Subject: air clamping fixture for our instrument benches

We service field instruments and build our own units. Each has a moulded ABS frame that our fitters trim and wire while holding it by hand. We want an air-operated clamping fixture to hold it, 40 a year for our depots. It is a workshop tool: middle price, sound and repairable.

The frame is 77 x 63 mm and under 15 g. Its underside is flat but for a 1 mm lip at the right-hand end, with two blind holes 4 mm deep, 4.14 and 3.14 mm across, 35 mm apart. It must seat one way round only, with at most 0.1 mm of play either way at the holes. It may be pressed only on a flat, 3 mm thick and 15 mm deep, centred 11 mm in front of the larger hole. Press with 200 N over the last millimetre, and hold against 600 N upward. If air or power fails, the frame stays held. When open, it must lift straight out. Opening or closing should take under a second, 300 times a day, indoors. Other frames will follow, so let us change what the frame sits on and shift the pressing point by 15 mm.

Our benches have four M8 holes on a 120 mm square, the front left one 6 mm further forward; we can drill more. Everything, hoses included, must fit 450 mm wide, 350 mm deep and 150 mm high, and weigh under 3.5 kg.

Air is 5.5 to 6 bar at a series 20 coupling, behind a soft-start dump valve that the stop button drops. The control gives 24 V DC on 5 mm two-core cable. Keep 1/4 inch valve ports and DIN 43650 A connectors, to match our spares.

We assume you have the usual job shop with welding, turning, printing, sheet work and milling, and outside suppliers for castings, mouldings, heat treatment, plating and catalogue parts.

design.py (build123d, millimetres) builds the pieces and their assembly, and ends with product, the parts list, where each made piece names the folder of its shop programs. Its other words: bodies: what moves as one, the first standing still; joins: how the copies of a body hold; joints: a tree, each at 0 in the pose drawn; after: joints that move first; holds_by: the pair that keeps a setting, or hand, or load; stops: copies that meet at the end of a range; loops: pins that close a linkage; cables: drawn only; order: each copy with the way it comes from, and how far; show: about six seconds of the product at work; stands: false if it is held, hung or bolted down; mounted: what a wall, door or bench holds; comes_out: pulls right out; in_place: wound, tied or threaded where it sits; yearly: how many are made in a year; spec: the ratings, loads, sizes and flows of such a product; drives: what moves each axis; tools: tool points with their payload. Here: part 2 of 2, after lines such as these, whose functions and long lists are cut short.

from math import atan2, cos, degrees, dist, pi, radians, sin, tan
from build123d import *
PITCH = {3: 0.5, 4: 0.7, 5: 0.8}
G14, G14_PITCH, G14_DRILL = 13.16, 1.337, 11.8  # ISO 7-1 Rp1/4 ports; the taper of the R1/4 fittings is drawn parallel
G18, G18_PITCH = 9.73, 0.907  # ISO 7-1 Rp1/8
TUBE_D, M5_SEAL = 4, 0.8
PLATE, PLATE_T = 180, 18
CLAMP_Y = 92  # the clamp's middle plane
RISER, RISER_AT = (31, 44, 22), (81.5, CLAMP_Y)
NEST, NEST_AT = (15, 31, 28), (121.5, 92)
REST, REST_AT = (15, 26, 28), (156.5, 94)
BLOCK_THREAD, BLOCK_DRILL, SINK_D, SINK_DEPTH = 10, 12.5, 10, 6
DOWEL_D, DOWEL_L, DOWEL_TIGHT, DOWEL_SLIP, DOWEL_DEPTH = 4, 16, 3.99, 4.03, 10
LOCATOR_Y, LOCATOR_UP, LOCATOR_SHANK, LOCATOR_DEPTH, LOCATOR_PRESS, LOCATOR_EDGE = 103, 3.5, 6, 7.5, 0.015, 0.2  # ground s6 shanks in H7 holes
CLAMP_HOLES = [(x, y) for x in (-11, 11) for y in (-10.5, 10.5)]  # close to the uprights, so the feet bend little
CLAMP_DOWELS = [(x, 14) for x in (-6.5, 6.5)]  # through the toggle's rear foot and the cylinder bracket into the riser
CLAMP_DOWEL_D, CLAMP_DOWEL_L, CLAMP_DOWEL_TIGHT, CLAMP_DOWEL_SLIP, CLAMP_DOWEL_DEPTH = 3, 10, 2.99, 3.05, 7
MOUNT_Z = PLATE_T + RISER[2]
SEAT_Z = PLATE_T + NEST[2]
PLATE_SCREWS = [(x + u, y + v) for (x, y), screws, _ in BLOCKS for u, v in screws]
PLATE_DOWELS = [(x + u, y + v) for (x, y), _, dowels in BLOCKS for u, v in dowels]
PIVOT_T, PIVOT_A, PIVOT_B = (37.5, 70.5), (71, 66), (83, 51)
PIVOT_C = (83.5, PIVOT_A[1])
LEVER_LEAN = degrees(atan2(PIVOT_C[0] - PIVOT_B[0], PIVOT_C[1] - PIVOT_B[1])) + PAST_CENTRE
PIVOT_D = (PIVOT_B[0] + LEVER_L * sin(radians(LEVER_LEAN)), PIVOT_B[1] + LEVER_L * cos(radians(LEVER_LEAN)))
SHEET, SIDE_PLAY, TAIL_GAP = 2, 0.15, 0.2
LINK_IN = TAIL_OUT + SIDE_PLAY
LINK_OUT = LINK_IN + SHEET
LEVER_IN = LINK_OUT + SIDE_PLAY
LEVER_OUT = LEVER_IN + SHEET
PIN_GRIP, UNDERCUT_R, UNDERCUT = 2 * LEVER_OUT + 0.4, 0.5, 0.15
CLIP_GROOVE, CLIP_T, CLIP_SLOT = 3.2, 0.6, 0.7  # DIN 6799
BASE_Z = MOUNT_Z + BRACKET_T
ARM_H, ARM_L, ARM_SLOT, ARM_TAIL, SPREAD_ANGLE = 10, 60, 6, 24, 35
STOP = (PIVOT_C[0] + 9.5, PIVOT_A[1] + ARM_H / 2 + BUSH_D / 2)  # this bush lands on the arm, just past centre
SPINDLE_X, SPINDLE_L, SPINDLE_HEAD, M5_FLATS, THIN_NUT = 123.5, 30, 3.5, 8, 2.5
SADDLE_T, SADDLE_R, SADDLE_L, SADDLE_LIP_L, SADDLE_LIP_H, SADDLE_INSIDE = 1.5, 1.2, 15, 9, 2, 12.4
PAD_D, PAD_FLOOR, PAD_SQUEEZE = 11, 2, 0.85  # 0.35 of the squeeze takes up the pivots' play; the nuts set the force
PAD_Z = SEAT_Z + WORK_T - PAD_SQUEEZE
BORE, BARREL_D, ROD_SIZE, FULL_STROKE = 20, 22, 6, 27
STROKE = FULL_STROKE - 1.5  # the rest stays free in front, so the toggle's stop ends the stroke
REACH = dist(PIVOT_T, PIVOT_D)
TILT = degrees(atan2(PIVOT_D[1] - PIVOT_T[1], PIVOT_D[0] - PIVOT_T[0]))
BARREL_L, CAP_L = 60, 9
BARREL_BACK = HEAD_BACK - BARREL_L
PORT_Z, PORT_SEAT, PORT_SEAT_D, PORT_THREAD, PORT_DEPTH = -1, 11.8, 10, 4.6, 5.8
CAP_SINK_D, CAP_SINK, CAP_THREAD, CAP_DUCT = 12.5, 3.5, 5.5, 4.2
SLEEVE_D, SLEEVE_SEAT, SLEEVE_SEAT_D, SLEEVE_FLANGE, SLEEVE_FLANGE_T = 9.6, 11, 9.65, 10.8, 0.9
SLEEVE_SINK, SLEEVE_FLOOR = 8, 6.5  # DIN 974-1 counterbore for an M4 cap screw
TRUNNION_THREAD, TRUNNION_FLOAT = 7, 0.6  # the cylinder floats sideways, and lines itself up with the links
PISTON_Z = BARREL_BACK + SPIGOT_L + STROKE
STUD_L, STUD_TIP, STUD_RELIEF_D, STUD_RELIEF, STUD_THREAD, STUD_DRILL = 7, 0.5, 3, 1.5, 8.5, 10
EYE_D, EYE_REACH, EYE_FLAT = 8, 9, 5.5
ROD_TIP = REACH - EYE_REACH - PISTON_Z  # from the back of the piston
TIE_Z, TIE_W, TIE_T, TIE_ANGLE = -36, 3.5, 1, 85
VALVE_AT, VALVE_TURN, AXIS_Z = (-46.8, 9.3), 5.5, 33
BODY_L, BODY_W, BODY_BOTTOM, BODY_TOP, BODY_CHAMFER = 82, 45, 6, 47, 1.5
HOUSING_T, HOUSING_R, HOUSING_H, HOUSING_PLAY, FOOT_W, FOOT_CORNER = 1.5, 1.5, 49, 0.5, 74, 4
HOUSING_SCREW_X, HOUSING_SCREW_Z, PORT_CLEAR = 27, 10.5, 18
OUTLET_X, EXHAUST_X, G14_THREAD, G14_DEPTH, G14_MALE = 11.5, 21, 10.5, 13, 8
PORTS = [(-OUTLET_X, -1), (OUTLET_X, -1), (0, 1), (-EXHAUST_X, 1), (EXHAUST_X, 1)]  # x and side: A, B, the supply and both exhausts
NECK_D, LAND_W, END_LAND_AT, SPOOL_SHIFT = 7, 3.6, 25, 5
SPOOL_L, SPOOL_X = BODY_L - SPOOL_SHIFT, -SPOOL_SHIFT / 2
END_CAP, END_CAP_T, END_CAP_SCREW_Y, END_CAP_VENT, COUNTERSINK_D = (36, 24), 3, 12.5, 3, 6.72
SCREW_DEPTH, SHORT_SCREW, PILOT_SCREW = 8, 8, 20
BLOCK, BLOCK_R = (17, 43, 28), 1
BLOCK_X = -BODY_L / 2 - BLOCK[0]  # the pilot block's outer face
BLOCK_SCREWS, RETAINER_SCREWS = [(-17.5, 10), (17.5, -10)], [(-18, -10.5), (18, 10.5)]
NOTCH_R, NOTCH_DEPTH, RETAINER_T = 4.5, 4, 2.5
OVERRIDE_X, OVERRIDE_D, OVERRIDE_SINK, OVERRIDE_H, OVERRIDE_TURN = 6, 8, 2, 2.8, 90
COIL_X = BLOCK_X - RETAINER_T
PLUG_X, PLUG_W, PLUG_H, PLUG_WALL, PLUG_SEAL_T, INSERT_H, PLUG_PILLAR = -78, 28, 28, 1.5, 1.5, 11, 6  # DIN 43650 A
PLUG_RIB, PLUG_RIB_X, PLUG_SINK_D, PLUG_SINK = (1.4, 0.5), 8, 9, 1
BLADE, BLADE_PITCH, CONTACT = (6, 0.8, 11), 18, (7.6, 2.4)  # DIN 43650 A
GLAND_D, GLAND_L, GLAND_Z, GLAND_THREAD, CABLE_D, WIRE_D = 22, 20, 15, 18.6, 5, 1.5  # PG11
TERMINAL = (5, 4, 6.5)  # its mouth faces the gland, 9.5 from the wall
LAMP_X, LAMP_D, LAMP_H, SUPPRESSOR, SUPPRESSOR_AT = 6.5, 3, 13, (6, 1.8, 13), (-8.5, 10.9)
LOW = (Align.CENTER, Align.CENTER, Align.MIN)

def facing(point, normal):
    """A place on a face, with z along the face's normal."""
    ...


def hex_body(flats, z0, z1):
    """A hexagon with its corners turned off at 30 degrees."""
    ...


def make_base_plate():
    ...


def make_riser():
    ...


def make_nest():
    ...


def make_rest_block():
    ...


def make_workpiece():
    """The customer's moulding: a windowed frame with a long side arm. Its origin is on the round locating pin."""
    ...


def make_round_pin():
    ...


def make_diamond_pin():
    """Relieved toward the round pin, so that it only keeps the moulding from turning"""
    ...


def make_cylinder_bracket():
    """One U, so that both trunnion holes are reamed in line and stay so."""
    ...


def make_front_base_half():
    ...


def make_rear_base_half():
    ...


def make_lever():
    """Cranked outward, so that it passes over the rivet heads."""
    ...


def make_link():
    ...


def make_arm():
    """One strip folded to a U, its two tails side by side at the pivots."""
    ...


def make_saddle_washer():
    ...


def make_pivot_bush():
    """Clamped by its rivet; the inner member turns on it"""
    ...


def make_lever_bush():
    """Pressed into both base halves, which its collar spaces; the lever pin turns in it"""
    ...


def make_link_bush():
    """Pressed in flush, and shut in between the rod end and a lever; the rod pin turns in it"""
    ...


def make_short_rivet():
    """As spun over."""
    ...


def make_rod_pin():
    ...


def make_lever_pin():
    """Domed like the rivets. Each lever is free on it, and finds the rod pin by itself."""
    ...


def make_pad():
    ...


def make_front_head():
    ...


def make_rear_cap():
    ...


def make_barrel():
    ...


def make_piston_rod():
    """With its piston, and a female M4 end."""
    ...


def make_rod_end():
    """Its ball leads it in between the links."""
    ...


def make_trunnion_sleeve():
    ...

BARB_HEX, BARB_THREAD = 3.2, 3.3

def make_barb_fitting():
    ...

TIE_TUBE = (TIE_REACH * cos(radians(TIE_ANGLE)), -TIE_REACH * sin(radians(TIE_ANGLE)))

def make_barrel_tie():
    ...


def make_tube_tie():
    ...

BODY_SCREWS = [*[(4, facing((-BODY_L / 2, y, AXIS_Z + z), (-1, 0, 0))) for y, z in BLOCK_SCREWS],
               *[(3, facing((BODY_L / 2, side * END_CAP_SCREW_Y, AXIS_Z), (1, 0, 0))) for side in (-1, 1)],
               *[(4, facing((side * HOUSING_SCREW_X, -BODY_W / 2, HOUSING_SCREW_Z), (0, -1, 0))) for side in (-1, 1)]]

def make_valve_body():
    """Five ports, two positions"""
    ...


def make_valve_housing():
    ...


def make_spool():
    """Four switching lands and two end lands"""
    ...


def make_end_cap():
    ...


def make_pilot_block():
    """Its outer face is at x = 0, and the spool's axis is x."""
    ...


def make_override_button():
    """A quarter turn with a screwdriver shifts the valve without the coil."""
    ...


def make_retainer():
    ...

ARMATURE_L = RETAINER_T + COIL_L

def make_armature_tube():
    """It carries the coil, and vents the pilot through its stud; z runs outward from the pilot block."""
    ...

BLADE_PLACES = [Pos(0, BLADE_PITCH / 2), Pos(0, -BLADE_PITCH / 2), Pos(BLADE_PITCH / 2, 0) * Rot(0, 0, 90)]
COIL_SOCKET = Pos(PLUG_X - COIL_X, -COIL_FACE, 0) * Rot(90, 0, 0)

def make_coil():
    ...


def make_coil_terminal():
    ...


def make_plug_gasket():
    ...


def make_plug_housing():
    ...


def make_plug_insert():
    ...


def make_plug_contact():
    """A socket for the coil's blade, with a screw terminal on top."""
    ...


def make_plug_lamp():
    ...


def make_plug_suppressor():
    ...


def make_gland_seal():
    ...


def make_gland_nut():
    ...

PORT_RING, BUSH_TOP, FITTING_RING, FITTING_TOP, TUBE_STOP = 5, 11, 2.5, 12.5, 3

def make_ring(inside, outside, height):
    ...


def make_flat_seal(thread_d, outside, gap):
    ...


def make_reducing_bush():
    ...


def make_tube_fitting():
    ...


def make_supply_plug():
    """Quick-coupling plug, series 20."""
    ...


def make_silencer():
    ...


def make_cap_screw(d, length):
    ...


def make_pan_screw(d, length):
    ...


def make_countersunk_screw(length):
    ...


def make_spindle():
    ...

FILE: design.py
def make_nut(d, flats, height):
    with BuildPart() as nut:
        add(hex_body(flats, 0, height))
        Hole(d / 2)
    return nut.part


def make_dowel(d, length):
    with BuildPart() as pin:
        Cylinder(d / 2, length, align=LOW)
        chamfer(pin.edges().filter_by(GeomType.CIRCLE), d / 10)
    return pin.part


def make_e_clip():
    with BuildPart() as clip:
        with BuildSketch():
            Circle(3.5)
            Circle(CLIP_GROOVE / 2, mode=Mode.SUBTRACT)
            Rectangle(4, 2.7, align=(Align.MIN, Align.CENTER), mode=Mode.SUBTRACT)
        extrude(amount=CLIP_T)
    return clip.part


# ================================================================ places
def pivot(at, y=0.0):
    """On a pivot (x, z), y from the clamp's middle plane; z points to the front."""
    return Pos(at[0], CLAMP_Y + y, at[1]) * Rot(90, 0, 0)


def spot(place, x=0.0, y=0.0, z=0.0):
    return [round(v, 3) for v in (place * Pos(x, y, z)).position]


def way(place, x=0.0, y=0.0, z=0.0):
    return [round(v, 5) for v in ((place * Pos(x, y, z)).position - place.position).normalized()]


FLIP = Rot(180, 0, 0)
CYLINDER = Location(Plane((PIVOT_T[0], CLAMP_Y, PIVOT_T[1]), (-sin(radians(TILT)), 0, cos(radians(TILT))), (cos(radians(TILT)), 0, sin(radians(TILT)))))
SLEEVES = [CYLINDER * facing((0, side * SLEEVE_SEAT, 0), (0, side, 0)) for side in (1, -1)]
FRONT_PORT = CYLINDER * Pos(PORT_SEAT, 0, PORT_Z) * Rot(0, 90, 0)
REAR_PORT = CYLINDER * Pos(0, 0, BARREL_BACK - CAP_L + CAP_SINK) * FLIP
TUBE_TIE = CYLINDER * Pos(-1.8, 0, -98) * Rot(0, 8, 0) * Rot(0, 0, -30)
SPINDLE = Pos(SPINDLE_X, CLAMP_Y, 0)
ARM_TOP, ARM_BOTTOM = PIVOT_A[1] + ARM_H / 2, PIVOT_A[1] - ARM_H / 2
VALVE = Pos(*VALVE_AT, 0) * Rot(0, 0, VALVE_TURN)
SPOOL = VALVE * Pos(0, 0, AXIS_Z) * Location(Plane.YZ)  # z along the spool, toward its spring
ARMATURE = SPOOL * Pos(0, 0, BLOCK_X) * FLIP  # z outward from the pilot block
*OUTLETS, SUPPLY, EXHAUST_A, EXHAUST_B = [VALVE * Pos(x, side * BODY_W / 2, AXIS_Z) * Rot(-90 * side, 0, 0) for x, side in PORTS]
OVERRIDE = VALVE * Pos(BLOCK_X + OVERRIDE_X, OVERRIDE_SINK - BLOCK[1] / 2, AXIS_Z) * Rot(90, 0, 60)
SOCKET = VALVE * Pos(COIL_X, 0, AXIS_Z) * COIL_SOCKET
PLUG = SOCKET * Pos(0, 0, PLUG_SEAL_T)
GLAND = PLUG * Pos(-PLUG_W / 2, 0, GLAND_Z) * Rot(0, -90, 0)

if __name__ == "__main__":
    dowel, block_screw, cap_screw = make_dowel(DOWEL_D, DOWEL_L), make_cap_screw(5, 20), make_cap_screw(4, 12)
    lever, link, bush, short_rivet = make_lever(), make_link(), make_pivot_bush(), make_short_rivet()
    saddle, thin_nut, sleeve, barb = make_saddle_washer(), make_nut(5, M5_FLATS, THIN_NUT), make_trunnion_sleeve(), make_barb_fitting()
    clamp_dowel, link_bush, clip = make_dowel(CLAMP_DOWEL_D, CLAMP_DOWEL_L), make_link_bush(), make_e_clip()
    housing_screw, pilot_screw = make_pan_screw(4, SHORT_SCREW), make_pan_screw(4, PILOT_SCREW)
    retainer_screw, end_screw = make_pan_screw(3, SHORT_SCREW), make_countersunk_screw(SHORT_SCREW)
    port_tape, fitting_tape, small_seal = make_ring(G14, 15.5, PORT_RING), make_ring(G18, 12, FITTING_RING), make_flat_seal(5, 7.5, M5_SEAL)
    reducer, fitting, silencer, blade, contact = make_reducing_bush(), make_tube_fitting(), make_silencer(), make_coil_terminal(), make_plug_contact()
    lever_turn, clip_y = Rot(0, 0, 90 - LEVER_LEAN), PIN_GRIP + CLIP_SLOT - 0.05 - LEVER_OUT
    assembly = Compound(children=[
        Location((0, 0, 0)) * make_base_plate(),  # Base plate-1
        Location((*RISER_AT, PLATE_T)) * make_riser(),  # Riser-1
        Location((*NEST_AT, PLATE_T)) * make_nest(),  # Nest-1
        Location((*REST_AT, PLATE_T)) * make_rest_block(),  # Rest block-1
        *[Pos(x, y, PLATE_T - DOWEL_L / 2) * dowel for x, y in PLATE_DOWELS],  # Dowel
        *[Pos(x, y, SINK_DEPTH) * FLIP * block_screw for x, y in PLATE_SCREWS],  # Block screw
        Pos(NEST_AT[0], LOCATOR_Y, SEAT_Z) * make_round_pin(),  # Round locating pin-1
        Pos(REST_AT[0], LOCATOR_Y, SEAT_Z) * make_diamond_pin(),  # Diamond locating pin-1
        Pos(NEST_AT[0], LOCATOR_Y, SEAT_Z) * make_workpiece(),  # Workpiece-1
        *[Pos(*RISER_AT, BASE_Z + SHEET - CLAMP_DOWEL_L) * Pos(x, y) * clamp_dowel for x, y in CLAMP_DOWELS],  # Clamp dowel
        Pos(*RISER_AT, MOUNT_Z) * make_cylinder_bracket(),  # Cylinder bracket-1
        Pos(*RISER_AT, BASE_Z) * make_front_base_half(),  # Front base half-1
        Pos(*RISER_AT, BASE_Z) * make_rear_base_half(),  # Rear base half-1
        *[Pos(*RISER_AT, BASE_Z + SHEET) * Pos(x, y) * cap_screw for x, y in CLAMP_HOLES],  # Clamp screw, thread lock
        Pos(PIVOT_A[0], CLAMP_Y, PIVOT_A[1]) * make_arm(),  # Arm-1
        *[pivot(PIVOT_C, y) * link for y in (-LINK_IN, LINK_OUT)],  # Link
        *[pivot(PIVOT_D, y) * link_bush for y in (-LINK_IN, LINK_OUT)],  # Link bush
        pivot(PIVOT_B, -LEVER_IN) * lever_turn * lever,  # Lever-1
        pivot(PIVOT_B, LEVER_IN) * lever_turn * FLIP * lever,  # Lever-2
        *[pivot(at) * bush for at in (PIVOT_A, PIVOT_C, STOP)],  # Pivot bush
        *[pivot(at) * short_rivet for at in (PIVOT_A, PIVOT_C, STOP)],  # Short rivet
        pivot(PIVOT_B) * make_lever_bush(),  # Lever bush-1
        pivot(PIVOT_B, -LEVER_OUT) * make_lever_pin(),  # Lever pin-1
        pivot(PIVOT_B, clip_y) * Rot(0, 0, 180) * clip,  # Lever pin clip-1
        pivot(PIVOT_D, -LEVER_OUT) * make_rod_pin(),  # Rod pin-1
        pivot(PIVOT_D, clip_y) * Rot(0, 0, -90) * clip,  # Rod pin clip-1
        SPINDLE * Pos(0, 0, ARM_TOP) * saddle,  # Saddle washer-1
        SPINDLE * Pos(0, 0, ARM_BOTTOM) * FLIP * saddle,  # Saddle washer-2
        *[SPINDLE * Pos(0, 0, z) * thin_nut for z in (ARM_TOP + SADDLE_T, ARM_BOTTOM - SADDLE_T - THIN_NUT)],  # Spindle nut
        SPINDLE * Pos(0, 0, PAD_Z + PAD_FLOOR + SPINDLE_HEAD) * FLIP * make_spindle(),  # Spindle-1
        SPINDLE * Pos(0, 0, PAD_Z) * make_pad(),  # Pad-1
        CYLINDER * make_front_head(),  # Front head-1
        CYLINDER * Pos(0, 0, BARREL_BACK) * make_barrel(),  # Barrel-1
        CYLINDER * Pos(0, 0, BARREL_BACK) * make_rear_cap(),  # Rear cap-1
        CYLINDER * Pos(0, 0, PISTON_Z) * make_piston_rod(),  # Piston rod-1
        CYLINDER * Pos(0, 0, REACH) * make_rod_end(),  # Rod end-1
        *[place * sleeve for place in SLEEVES],  # Trunnion sleeve
        *[place * Pos(0, 0, SLEEVE_FLOOR) * cap_screw for place in SLEEVES],  # Trunnion screw, thread lock
        *[place * small_seal for place in (FRONT_PORT, REAR_PORT)],  # Sealing washer
        *[place * barb for place in (FRONT_PORT, REAR_PORT)],  # Barb fitting
        CYLINDER * Pos(0, 0, TIE_Z) * make_barrel_tie(),  # Barrel tie-1
        TUBE_TIE * make_tube_tie(),  # Tube tie-1
        VALVE * make_valve_body(),  # Valve body-1
        VALVE * Pos(0, HOUSING_PLAY / 2, 0) * make_valve_housing(),  # Valve housing-1
        *[VALVE * Pos(x, -BODY_W / 2 - HOUSING_T, HOUSING_SCREW_Z) * Rot(90, 0, 0) * housing_screw for x in (-HOUSING_SCREW_X, HOUSING_SCREW_X)],  # Housing screw
        SPOOL * Pos(0, 0, SPOOL_X) * make_spool(),  # Spool-1
        SPOOL * Pos(0, 0, BODY_L / 2) * make_end_cap(),  # End cap-1
        *[SPOOL * Pos(y, 0, BODY_L / 2 + END_CAP_T) * end_screw for y in (-END_CAP_SCREW_Y, END_CAP_SCREW_Y)],  # End cap screw
        VALVE * Pos(BLOCK_X, 0, AXIS_Z) * make_pilot_block(),  # Pilot block-1
        *[SPOOL * Pos(y, z, BLOCK_X + NOTCH_DEPTH) * FLIP * pilot_screw for y, z in BLOCK_SCREWS],  # Pilot screw
        OVERRIDE * make_override_button(),  # Override button-1
        ARMATURE * make_armature_tube(),  # Armature tube-1
        SPOOL * Pos(0, 0, COIL_X) * make_retainer(),  # Retainer-1
        *[SPOOL * Pos(y, z, COIL_X) * FLIP * retainer_screw for y, z in RETAINER_SCREWS],  # Retainer screw
        VALVE * Pos(COIL_X, 0, AXIS_Z) * make_coil(),  # Solenoid coil-1
        *[SOCKET * place * blade for place in BLADE_PLACES],  # Coil terminal
        ARMATURE * Pos(0, 0, ARMATURE_L) * make_ring(8.4, 16, 0.5),  # Coil washer-1
        ARMATURE * Pos(0, 0, ARMATURE_L + 0.5) * make_nut(8, 13, 4),  # Coil nut-1
        SOCKET * make_plug_gasket(),  # Plug gasket-1
        PLUG * make_plug_insert(),  # Plug insert-1
        *[PLUG * place * contact for place in BLADE_PLACES[:2]],  # Plug contact
        PLUG * Pos(LAMP_X, 0, INSERT_H) * make_plug_lamp(),  # Plug lamp-1
        PLUG * Pos(*SUPPRESSOR_AT, INSERT_H) * make_plug_suppressor(),  # Plug suppressor-1
        PLUG * make_plug_housing(),  # Plug housing-1
        PLUG * Pos(0, 0, PLUG_H - PLUG_SINK) * make_pan_screw(3, 35),  # Plug screw-1
        GLAND * Pos(0, 0, 6) * make_gland_seal(),  # Gland seal-1
        GLAND * Pos(0, 0, 12) * make_gland_nut(),  # Gland nut-1
        *[place * port_tape for place in (*OUTLETS, SUPPLY)],  # Port tape
        *[place * Rot(0, 0, 30) * reducer for place in OUTLETS],  # Reducing bush
        *[place * Pos(0, 0, BUSH_TOP) * fitting_tape for place in OUTLETS],  # Fitting tape
        *[place * Pos(0, 0, BUSH_TOP) * fitting for place in OUTLETS],  # Tube fitting
        SUPPLY * make_supply_plug(),  # Supply plug-1
        *[place * Rot(0, 0, 30) * silencer for place in (EXHAUST_A, EXHAUST_B)],  # Silencer
    ])


# ================================================================ the product
def made(folder, material, finish, **more):
    return {"folder": folder, "material": material, "finish": finish, **more}


def bought(name, finish, material, **more):
    return {"bought": name, "finish": finish, "material": material, **more}


def thread(male, d, pitch, start, end):
    """start, end: z on the piece's axis, or points."""
    return {"male": male, "d": d, "pitch": pitch, **{key: at if isinstance(at, list) else [0, 0, at] for key, at in (("from", start), ("to", end))}}


def valve_screw(finish, size, length):
    return bought(AIR_VALVE, finish, "cold-heading steel C10C", threads=[thread(True, size, PITCH[size], 0, -length)])


def copies(name, count):
    return [f"{name}-{k + 1}" for k in range(count)]


def put(names, direction=None, travel=30):
    names = [names] if isinstance(names, str) else names
    return {"put": names, **({"from": direction, "travel": travel} if direction else {})}


def route(*stops):
    """Cable points (body, point) or (body, point, direction); a missing direction follows the neighbours."""
    points = [Vector(stop[1]) for stop in stops]
    heading = lambda k: sum(((b - a).normalized() for a, b in zip(points[max(k - 1, 0):k + 1], points[max(k - 1, 0) + 1:k + 2])), Vector()).normalized()
    return [[stop[0], list(stop[1]), list(stop[2]) if len(stop) > 2 else [round(v, 3) for v in heading(k)]] for k, stop in enumerate(stops)]


def on_bench(*points):
    return [("frame", point) for point in points]


ALUMINIUM, S235, S355, BRONZE = "aluminium 6061-T6", "mild steel S235", "structural steel S355", "phosphor bronze"
BASE_GRADE = "structural steel S355MC"  # to EN 10149-2, for the tight bends
CASE_STEEL, BEARING_STEEL, RIVET_STEEL = "case-hardening steel 16MnCr5", "bearing steel 100Cr6", "stainless steel 304"
UP, DOWN, FRONT, BACK, RIGHT = [0, 0, 1], [0, 0, -1], [0, -1, 0], [0, 1, 0], [1, 0, 0]
EXTEND, RETRACT = way(CYLINDER, z=1), way(CYLINDER, z=-1)
TO_SPRING, TO_COIL, VALVE_FRONT, VALVE_BACK = way(VALVE, x=1), way(VALVE, x=-1), way(VALVE, y=-1), way(VALVE, y=1)
AIR_CYLINDER = f"air cylinder {BORE} bore x {FULL_STROKE} stroke, double acting, round stainless body, nose pivot, bumpers, M5 ports, M4 female rod, 10 bar"
AIR_VALVE = "5/2 air valve Rp1/4, 1.5 to 9.9 bar, single coil, spring return, manual override, in a footed cover"
COIL = "solenoid coil 24 V DC 4.8 W, 30 mm, DIN 43650 A"
CONNECTOR = "connector DIN 43650 A, clear, with 24 V LED lamp, suppressor and PG11 cable gland"
TAPE = "PTFE thread tape, 12 mm"
BAR = 6
PUSH = round(BAR / 10 * pi * BORE ** 2 / 4)
VALVE_PARTS = ["Valve body-1", "Valve housing-1", *copies("Housing screw", 2), "Spool-1", "End cap-1", *copies("End cap screw", 2), "Pilot block-1",
               *copies("Pilot screw", 2), "Override button-1", "Armature tube-1", "Retainer-1", *copies("Retainer screw", 2)]

product = {
    "name": "Pneumatic toggle clamp fixture",
    "yearly": 40,
    "pieces": {
        "Base plate": made("base_plate", ALUMINIUM, "aluminium"),
        "Riser": made("riser", ALUMINIUM, "aluminium"),
        "Nest": made("nest", ALUMINIUM, "aluminium"),
        "Rest block": made("rest_block", ALUMINIUM, "aluminium"),
        "Dowel": {"bought": "ISO2338 4x16"},
        "Block screw": {"bought": "ISO4762 M5x20"},
        "Round locating pin": bought("locating pin, round, taper nose, head 4, press shank 3, hardened", "steel", "tool steel O1"),
        "Diamond locating pin": bought("locating pin, diamond, taper nose, head 3, press shank 2, hardened", "steel", "tool steel O1"),
        "Workpiece": bought("customer's moulded frame", "black plastic", "ABS", prop=True),  # supplied for try-out, not sold with the fixture
        "Clamp dowel": {"bought": "ISO2338 3x10"},
        "Cylinder bracket": made("cylinder_bracket", S235, "zinc steel"),
        "Front base half": made("front_base_half", BASE_GRADE, "zinc steel"),
        "Rear base half": made("rear_base_half", BASE_GRADE, "zinc steel"),
        "Clamp screw, thread lock": {"bought": "ISO4762 M4x12"},
        "Arm": made("arm", "steel C45", "zinc steel"),
        "Link": made("link", S355, "zinc steel"),
        "Lever": made("lever", "steel C45", "zinc steel"),
        "Pivot bush": made("pivot_bush", CASE_STEEL, "steel"),
        "Link bush": made("link_bush", BEARING_STEEL, "steel"),
        "Lever bush": made("lever_bush", CASE_STEEL, "steel"),
        "Short rivet": made("short_rivet", RIVET_STEEL, "stainless steel", set=True),  # solution annealed bar, so that the tail spins over without splitting
        "Lever pin": made("lever_pin", CASE_STEEL, "steel"),
        "Lever pin clip": {"bought": "DIN6799 3.2"},
        "Rod pin": made("rod_pin", CASE_STEEL, "steel"),
        "Rod pin clip": {"bought": "DIN6799 3.2"},
        "Saddle washer": made("saddle_washer", S235, "zinc steel"),
        "Spindle nut": {"bought": "ISO4035 M5", "finish": "zinc steel"},
        "Spindle": {"bought": "ISO4017 M5x30", "finish": "zinc steel"},
        "Pad": bought("neoprene spindle cap for M5", "black rubber", "rubber CR"),
        "Front head": bought(AIR_CYLINDER, "aluminium", ALUMINIUM, grams=32,
                             threads=[thread(False, 5, PITCH[5], [PORT_SEAT, 0, PORT_Z], [PORT_SEAT - PORT_THREAD, 0, PORT_Z]),
                                      *[thread(False, 4, PITCH[4], [0, side * SLEEVE_SEAT, 0], [0, side * (SLEEVE_SEAT - TRUNNION_THREAD), 0]) for side in (-1, 1)]]),
        "Barrel": bought(AIR_CYLINDER, "stainless steel", "stainless steel 304", grams=31),
        "Rear cap": bought(AIR_CYLINDER, "aluminium", ALUMINIUM, grams=14, threads=[thread(False, 5, PITCH[5], CAP_SINK - CAP_L, CAP_SINK + CAP_THREAD - CAP_L)]),
        "Piston rod": bought(AIR_CYLINDER, "stainless steel", "stainless steel 303", grams=24, threads=[thread(False, 4, PITCH[4], ROD_TIP, ROD_TIP - STUD_THREAD)]),
        "Rod end": made("rod_end", "stainless steel 303", "stainless steel", threads=[thread(True, 4, PITCH[4], -EYE_REACH - STUD_RELIEF, -EYE_REACH - STUD_L)]),
        "Trunnion sleeve": made("trunnion_sleeve", BRONZE, "bronze"),
        "Trunnion screw, thread lock": {"bought": "ISO4762 M4x12", "finish": "blackened steel"},
        "Sealing washer": bought("sealing washer M5, NBR", "black rubber", "rubber NBR"),
        "Barb fitting": bought("barb fitting M5 for 4 mm tube, with 0.5 mm restrictor", "brass", "brass C360", threads=[thread(True, 5, PITCH[5], 0, -BARB_THREAD)]),
        "Barrel tie": bought("cable tie 3.5 x 140", "white plastic", "PA6", flexible=True),
        "Tube tie": bought("cable tie 2.5 x 100", "white plastic", "PA6", flexible=True),
        "Valve body": bought(AIR_VALVE, "black paint", "aluminium A380",
                             threads=[thread(False, G14, G14_PITCH, [x, side * BODY_W / 2, AXIS_Z], [x, side * (BODY_W / 2 - G14_THREAD), AXIS_Z]) for x, side in PORTS]
                             + [thread(False, size, PITCH[size], spot(place), spot(place, z=-SCREW_DEPTH)) for size, place in BODY_SCREWS]),
        "Valve housing": bought(AIR_VALVE, "black paint", "steel DC01"),
        "Housing screw": valve_screw("zinc steel", 4, SHORT_SCREW),
        "Spool": bought(AIR_VALVE, "aluminium", ALUMINIUM),
        "End cap": bought(AIR_VALVE, "black paint", "aluminium A380"),
        "End cap screw": valve_screw("blackened steel", 3, SHORT_SCREW),
        "Pilot block": bought(AIR_VALVE, "aluminium", "aluminium A380", threads=[thread(False, 3, PITCH[3], [0, y, z], [SCREW_DEPTH, y, z]) for y, z in RETAINER_SCREWS]),
        "Pilot screw": valve_screw("brass", 4, PILOT_SCREW),
        "Override button": bought(AIR_VALVE, "nickel", "brass C360"),
        "Armature tube": bought(AIR_VALVE, "stainless steel", "stainless steel 430", threads=[thread(True, 8, 0.75, ARMATURE_L - 1, ARMATURE_L + 5.5)]),
        "Retainer": bought(AIR_VALVE, "blackened steel", "steel DC01"),
        "Retainer screw": valve_screw("blackened steel", 3, SHORT_SCREW),
        "Solenoid coil": bought(COIL, "black plastic", "PBT-GF30", grams=115,
                                threads=[thread(False, 3, PITCH[3], spot(COIL_SOCKET), spot(COIL_SOCKET, z=-8))]),
        "Coil terminal": bought(COIL, "tin", "brass C260"),
        "Coil washer": {"bought": "DIN137 M8", "finish": "blackened steel"},
        "Coil nut": {"bought": "ISO4035 M8x0.75", "finish": "blackened steel"},
        "Plug gasket": bought("flat gasket for DIN 43650 A, NBR", "black rubber", "rubber NBR"),
        "Plug insert": bought(CONNECTOR, "dark grey plastic", "PA6-GF30"),
        "Plug contact": bought(CONNECTOR, "tin", "brass C260"),
        "Plug lamp": bought(CONNECTOR, "red plastic", "PC"),
        "Plug suppressor": bought(CONNECTOR, "blue plastic", "PBT-GF30"),
        "Plug housing": bought(CONNECTOR, "clear", "PC", threads=[thread(False, GLAND_THREAD, 1.41, [-PLUG_W / 2 - 11, 0, GLAND_Z], [-PLUG_W / 2 - GLAND_L, 0, GLAND_Z])]),
        "Plug screw": {"bought": "ISO7045 M3x35"},
        "Gland seal": bought(CONNECTOR, "light grey rubber", "rubber NBR"),
        "Gland nut": bought(CONNECTOR, "clear", "PC", threads=[thread(True, GLAND_THREAD, 1.41, 0, 9)]),
        "Port tape": bought(TAPE, "white plastic", "PTFE"),  # wound on the thread; only what bunches outside is drawn, as a ring
        "Reducing bush": bought("reducing bush R1/4 taper x Rp1/8", "brass", "brass C360",
                                threads=[thread(True, G14, G14_PITCH, 0, -G14_MALE), thread(False, G18, G18_PITCH, BUSH_TOP, BUSH_TOP - 9)]),
        "Fitting tape": bought(TAPE, "white plastic", "PTFE"),  # drawn as a ring
        "Tube fitting": bought("compression fitting R1/8 taper for 4 mm tube", "brass", "brass C360", threads=[thread(True, G18, G18_PITCH, 0, -6.5)]),
        "Supply plug": bought("quick-coupling air plug, series 20, R1/4 taper", "zinc steel", "steel C45", threads=[thread(True, G14, G14_PITCH, 0, -G14_MALE)]),
        "Silencer": bought("exhaust silencer R1/4 taper, sintered bronze", "bronze", "sintered bronze", threads=[thread(True, G14, G14_PITCH, 0, -G14_MALE)]),
    },
    "bodies": {
        "frame": ["Base plate-1"],
        "cylinder": ["Front head-1", "Barrel-1", "Rear cap-1", *copies("Trunnion sleeve", 2), *copies("Trunnion screw, thread lock", 2),
                     *copies("Barb fitting", 2), *copies("Sealing washer", 2), "Barrel tie-1", "Tube tie-1"],
        "piston": ["Piston rod-1", "Rod end-1"],
        "lever": [*copies("Lever", 2), "Lever pin-1", "Lever pin clip-1", "Rod pin-1", "Rod pin clip-1"],
        "link": [*copies("Link", 2), *copies("Link bush", 2), "Pivot bush-2", "Pivot bush-3", "Short rivet-2", "Short rivet-3"],
        "arm": ["Arm-1", *copies("Saddle washer", 2), *copies("Spindle nut", 2), "Spindle-1", "Pad-1"],
        "workpiece": ["Workpiece-1"],
        "spool": ["Spool-1"],
        "override": ["Override button-1"],
    },
    "joins": [
        *[[dowel, "Base plate-1", "press"] for dowel in copies("Dowel", 6)], *[[dowel, "Riser-1", "press"] for dowel in copies("Clamp dowel", 2)],
        ["Round locating pin-1", "Nest-1", "press"], ["Diamond locating pin-1", "Rest block-1", "press"],
        *[["Short rivet-1", half, "stake"] for half in ("Front base half-1", "Rear base half-1")],
        *[[rivet, link, "stake"] for rivet in ("Short rivet-2", "Short rivet-3") for link in copies("Link", 2)],
        *[["Lever bush-1", half, "press"] for half in ("Front base half-1", "Rear base half-1")],
        *[[bush, link, "press"] for bush, link in zip(copies("Link bush", 2), copies("Link", 2))],
        ["Lever pin clip-1", "Lever pin-1", "snap"], ["Rod pin clip-1", "Rod pin-1", "snap"],
        ["Pad-1", "Spindle-1", "glue"],  # the cap is stretched over the head and bonded
        ["Rod end-1", "Piston rod-1", "glue"],  # screwed home with thread lock
        ["Barrel-1", "Front head-1", "crimp"], ["Barrel-1", "Rear cap-1", "crimp"],  # rolled by the cylinder's maker
        ["Barrel tie-1", "Barrel-1", "tie"],
    ],
    "joints": [
        {"name": "trunnion", "type": "hinge", "on": "frame", "moves": "cylinder", "at": spot(CYLINDER), "axis": FRONT},
        {"name": "stroke", "type": "slide", "on": "cylinder", "moves": "piston", "at": spot(CYLINDER), "axis": EXTEND, "range": [-STROKE, 0]},
        {"name": "lever", "type": "hinge", "on": "frame", "moves": "lever", "at": spot(pivot(PIVOT_B)), "axis": FRONT},
        {"name": "arm", "type": "hinge", "on": "frame", "moves": "arm", "at": spot(pivot(PIVOT_A)), "axis": FRONT},
        {"name": "link", "type": "hinge", "on": "arm", "moves": "link", "at": spot(pivot(PIVOT_C)), "axis": FRONT},
        {"name": "spool", "type": "slide", "on": "frame", "moves": "spool", "at": spot(SPOOL), "axis": TO_SPRING, "range": [0, SPOOL_SHIFT], "holds_by": "load"},
        {"name": "override", "type": "hinge", "on": "frame", "moves": "override", "at": spot(OVERRIDE), "axis": VALVE_BACK, "range": [0, OVERRIDE_TURN], "holds_by": "hand"},
        {"name": "unload", "type": "slide", "on": "frame", "moves": "workpiece", "at": [NEST_AT[0], LOCATOR_Y, SEAT_Z], "axis": UP, "range": [0, 30],
         "after": {"stroke": -STROKE}, "comes_out": True, "holds_by": "hand"},
    ],
    "loops": [{"between": ["piston", "lever"], "at": spot(pivot(PIVOT_D)), "axis": FRONT},
              {"between": ["link", "lever"], "at": spot(pivot(PIVOT_D)), "axis": FRONT}],
    "stops": [{"joint": "stroke", "at": 0, "between": ["Pivot bush-3", "Arm-1"]},
              {"joint": "stroke", "at": -STROKE, "between": ["Piston rod-1", "Rear cap-1"]},
              {"joint": "spool", "at": 0, "between": ["Spool-1", "Pilot block-1"]},
              {"joint": "spool", "at": SPOOL_SHIFT, "between": ["Spool-1", "End cap-1"]}],
    "drives": [{"joint": "stroke", "by": ["Barrel-1", "Piston rod-1"], "rated": PUSH, "peak": PUSH, "speed": 100}],
    "tools": [{"on": "Pad-1", "at": [SPINDLE_X, CLAMP_Y, PAD_Z], "payload_kg": 0.015}],

    # Air: 5.5 to 6 bar at the supply plug, from the bench's filter, regulator and soft-start dump valve. The spindle's nuts set the force, not the pressure.
    # With the coil off, outlet B (right) feeds the rear cap and clamps, so a power cut or broken wire never frees the work; with it on, outlet A (left) opens.
    # Stop: the bench's stop button, like a power cut, drops that dump valve, which shuts off and vents the air; the button leaves the coil as it is.
    # The shut toggle stays locked without air.
    # Rail: 24 V DC, 0.2 A, fused and switched by the bench's control: two-core cable, gland, the plug's terminals, coil blades. The plug's suppressor takes the coil's kick.
    "cables": [
        {"d": TUBE_D, "finish": "black plastic", "through": route(
            ("frame", spot(OUTLETS[0], z=BUSH_TOP + TUBE_STOP), VALVE_FRONT), ("frame", spot(OUTLETS[0], z=BUSH_TOP + FITTING_TOP + 2), VALVE_FRONT),
            *on_bench((-55, -62, 28), (-63, -82, 14), (-78, -92, 4), (-98, -91, 2), (-118, -71, 2), (-123, -44, 4), (-126, -16, 8), (-124, 12, 3), (-112, 45, 2), (-98, 65, 10)),
            ("cylinder", spot(TUBE_TIE, y=-TUBE_D - 0.2), way(TUBE_TIE, z=1)), ("cylinder", spot(CYLINDER, -3, -13, -74)),
            ("cylinder", spot(CYLINDER, -3, -13, -56)), ("cylinder", spot(CYLINDER, *TIE_TUBE, TIE_Z), way(CYLINDER, 0.3, 0, 1)),
            ("cylinder", (9, 106, 73)), ("cylinder", (14, 103, 98)), ("cylinder", (24, 96, 103)),
            ("cylinder", spot(FRONT_PORT, z=10), way(FRONT_PORT, z=-1)), ("cylinder", spot(FRONT_PORT, z=BARB_HEX), way(FRONT_PORT, z=-1)))},
        {"d": TUBE_D, "finish": "black plastic", "through": route(
            ("frame", spot(OUTLETS[1], z=BUSH_TOP + TUBE_STOP), VALVE_FRONT), ("frame", spot(OUTLETS[1], z=BUSH_TOP + FITTING_TOP + 2), VALVE_FRONT),
            *on_bench((-35, -62, 29), (-58, -84, 19), (-88, -99, 9), (-114, -103, 6), (-133, -86, 8), (-141, -56, 11), (-120, -39, 11), (-93, -52, 19), (-97, -86, 22),
                      (-121, -94, 6), (-138, -68, 2), (-132, -30, 2), (-118, 2, 2), (-94, 37, 3), (-71, 73, 3), (-69, 91, 2), (-75, 112, 7)),
            ("cylinder", (-81, 116, 23)), ("cylinder", (-75, 100, 44)), ("cylinder", spot(TUBE_TIE), way(TUBE_TIE, z=1)),
            ("cylinder", spot(REAR_PORT, z=10), EXTEND), ("cylinder", spot(REAR_PORT, z=BARB_HEX), EXTEND))},
        {"d": CABLE_D, "finish": "black rubber", "through": route(
            ("frame", spot(GLAND, z=4), TO_COIL), ("frame", spot(GLAND, z=GLAND_L + 8), TO_COIL),
            *on_bench((-186, -22, 24), (-189, 6, 13), (-174, 29, 6), (-162, 51, 3), (-146, 58, 3)))},
        *[{"d": WIRE_D, "finish": colour, "through": route(
            ("frame", spot(GLAND, y=side * 0.9, z=4), TO_SPRING),
            ("frame", spot(PLUG, -TERMINAL[0] / 2, side * BLADE_PITCH / 2, GLAND_Z), TO_SPRING))} for side, colour in ((1, "brown plastic"), (-1, "blue plastic"))],
    ],
    "order": [
        put("Base plate-1"), put(copies("Dowel", 6), UP), put(["Riser-1", "Nest-1", "Rest block-1"], UP), put(copies("Block screw", 4), DOWN),
        put(["Round locating pin-1", "Diamond locating pin-1"], UP),
        put("Workpiece-1", UP),
        put(copies("Clamp dowel", 2), UP), put("Cylinder bracket-1", UP),
        {"group": "spindle", "steps": [put("Spindle-1"), put("Pad-1", DOWN), put("Spindle nut-2", UP, 40), put("Saddle washer-2", UP, 40)]},
        *[{"group": name, "steps": [put(f"Link-{k}"), put(f"Link bush-{k}", BACK)]} for k, name in ((1, "front link"), (2, "rear link"))],
        {"group": "toggle", "steps": [  # stacked on the rivets' tapered tails, which locate each layer
            put("@front link"), put(["Short rivet-2", "Short rivet-3"], FRONT), put(["Pivot bush-2", "Pivot bush-3"], BACK), put("Arm-1", BACK), put("@rear link", BACK),
            put("Pivot bush-1", BACK), put("Front base half-1", FRONT), put("Short rivet-1", FRONT), put("Lever bush-1", BACK), put("Rear base half-1", BACK),
            put("Lever-1", FRONT), put("Lever pin-1", FRONT), put("Lever-2", BACK), put("Lever pin clip-1", RIGHT),
            put("@spindle", DOWN, 40), put("Saddle washer-1", UP), put("Spindle nut-1", UP)]},
        put("@toggle", UP, 50), put(copies("Clamp screw, thread lock", 4), UP, 55),
        {"group": "cylinder", "steps": [
            put(["Front head-1", "Barrel-1", "Rear cap-1", "Piston rod-1"]), put("Rod end-1", EXTEND), put("Sealing washer-2", RETRACT), put("Barb fitting-2", RETRACT),
            put("Sealing washer-1", way(FRONT_PORT, z=1)), put("Barb fitting-1", way(FRONT_PORT, z=1))]},
        put("@cylinder", RETRACT, 70), put("Trunnion sleeve-1", FRONT), put("Trunnion sleeve-2", BACK),
        put("Trunnion screw, thread lock-1", FRONT), put("Trunnion screw, thread lock-2", BACK), put("Rod pin-1", FRONT), put("Rod pin clip-1", UP),
        {"group": "plug", "steps": [put(["Plug insert-1", *copies("Plug contact", 2), "Plug lamp-1", "Plug suppressor-1"]),
                                    put(["Plug housing-1", "Gland seal-1", "Gland nut-1"], VALVE_FRONT)]},
        {"group": "valve", "steps": [
            put(VALVE_PARTS), put(["Solenoid coil-1", *copies("Coil terminal", 3)], TO_COIL, 50), put("Coil washer-1", TO_COIL), put("Coil nut-1", TO_COIL),
            put(["Port tape-1", "Port tape-2"], VALVE_FRONT), put(copies("Reducing bush", 2), VALVE_FRONT), put(copies("Fitting tape", 2), VALVE_FRONT),
            put(copies("Tube fitting", 2), VALVE_FRONT), put(copies("Silencer", 2), VALVE_BACK), put("Port tape-3", VALVE_BACK), put("Supply plug-1", VALVE_BACK),
            put("Plug gasket-1", VALVE_FRONT), put("@plug", VALVE_FRONT), put("Plug screw-1", VALVE_FRONT, 40)]},
        put("@valve", FRONT, 120),
        {"put": ["Barrel tie-1", "Tube tie-1"], "in_place": "tied"},
    ],
    "show": [{"move": {"spool": SPOOL_SHIFT}, "seconds": 0.2}, {"light": True, "seconds": 0.2}, {"move": {"stroke": -STROKE}, "seconds": 1},
             {"move": {"unload": 30}, "seconds": 1}, {"move": {"unload": 0}, "seconds": 1},
             {"light": False, "seconds": 0.2}, {"move": {"spool": 0}, "seconds": 0.2}, {"move": {"stroke": 0}, "seconds": 1.2}],
    "stands": False, "mounted": ["Base plate-1", "Valve housing-1"],  # two units, each drilled for bench bolts; they also lie steady without
    "spec": {
        "grams": 2600,
        "volts": 24, "watts": 4.8,
        "mates": [["Valve body-1", "G1/4"]],  # Rp1/4, which has the sizes of G1/4
        # 200 N at the pad is reached in its last millimetre, near dead centre, not over the whole swing
        "work": [{"drive": "stroke", "by": "fluid", "out": "arm", "travel": 90, "newtons": 200 * (SPINDLE_X - PIVOT_A[0]), "rated": PUSH}],
        "loads": [{"on": "Spindle-1", "newtons": 600, "way": UP, "at": [SPINDLE_X, CLAMP_Y, PAD_Z + PAD_FLOOR]}, {"in": "Barrel-1", "bar": BAR}, {"in": "Valve body-1", "bar": BAR}],
        "flows": [{"of": "air", "bar": BAR, "in": spot(SUPPLY, z=41), "out": spot(OUTLETS[k], z=BUSH_TOP + FITTING_TOP - 2),
                   "open": {"spool": SPOOL_SHIFT * (1 - k)}, "shut": {"spool": SPOOL_SHIFT * k}, "bore": 2} for k in (0, 1)],
    },
}
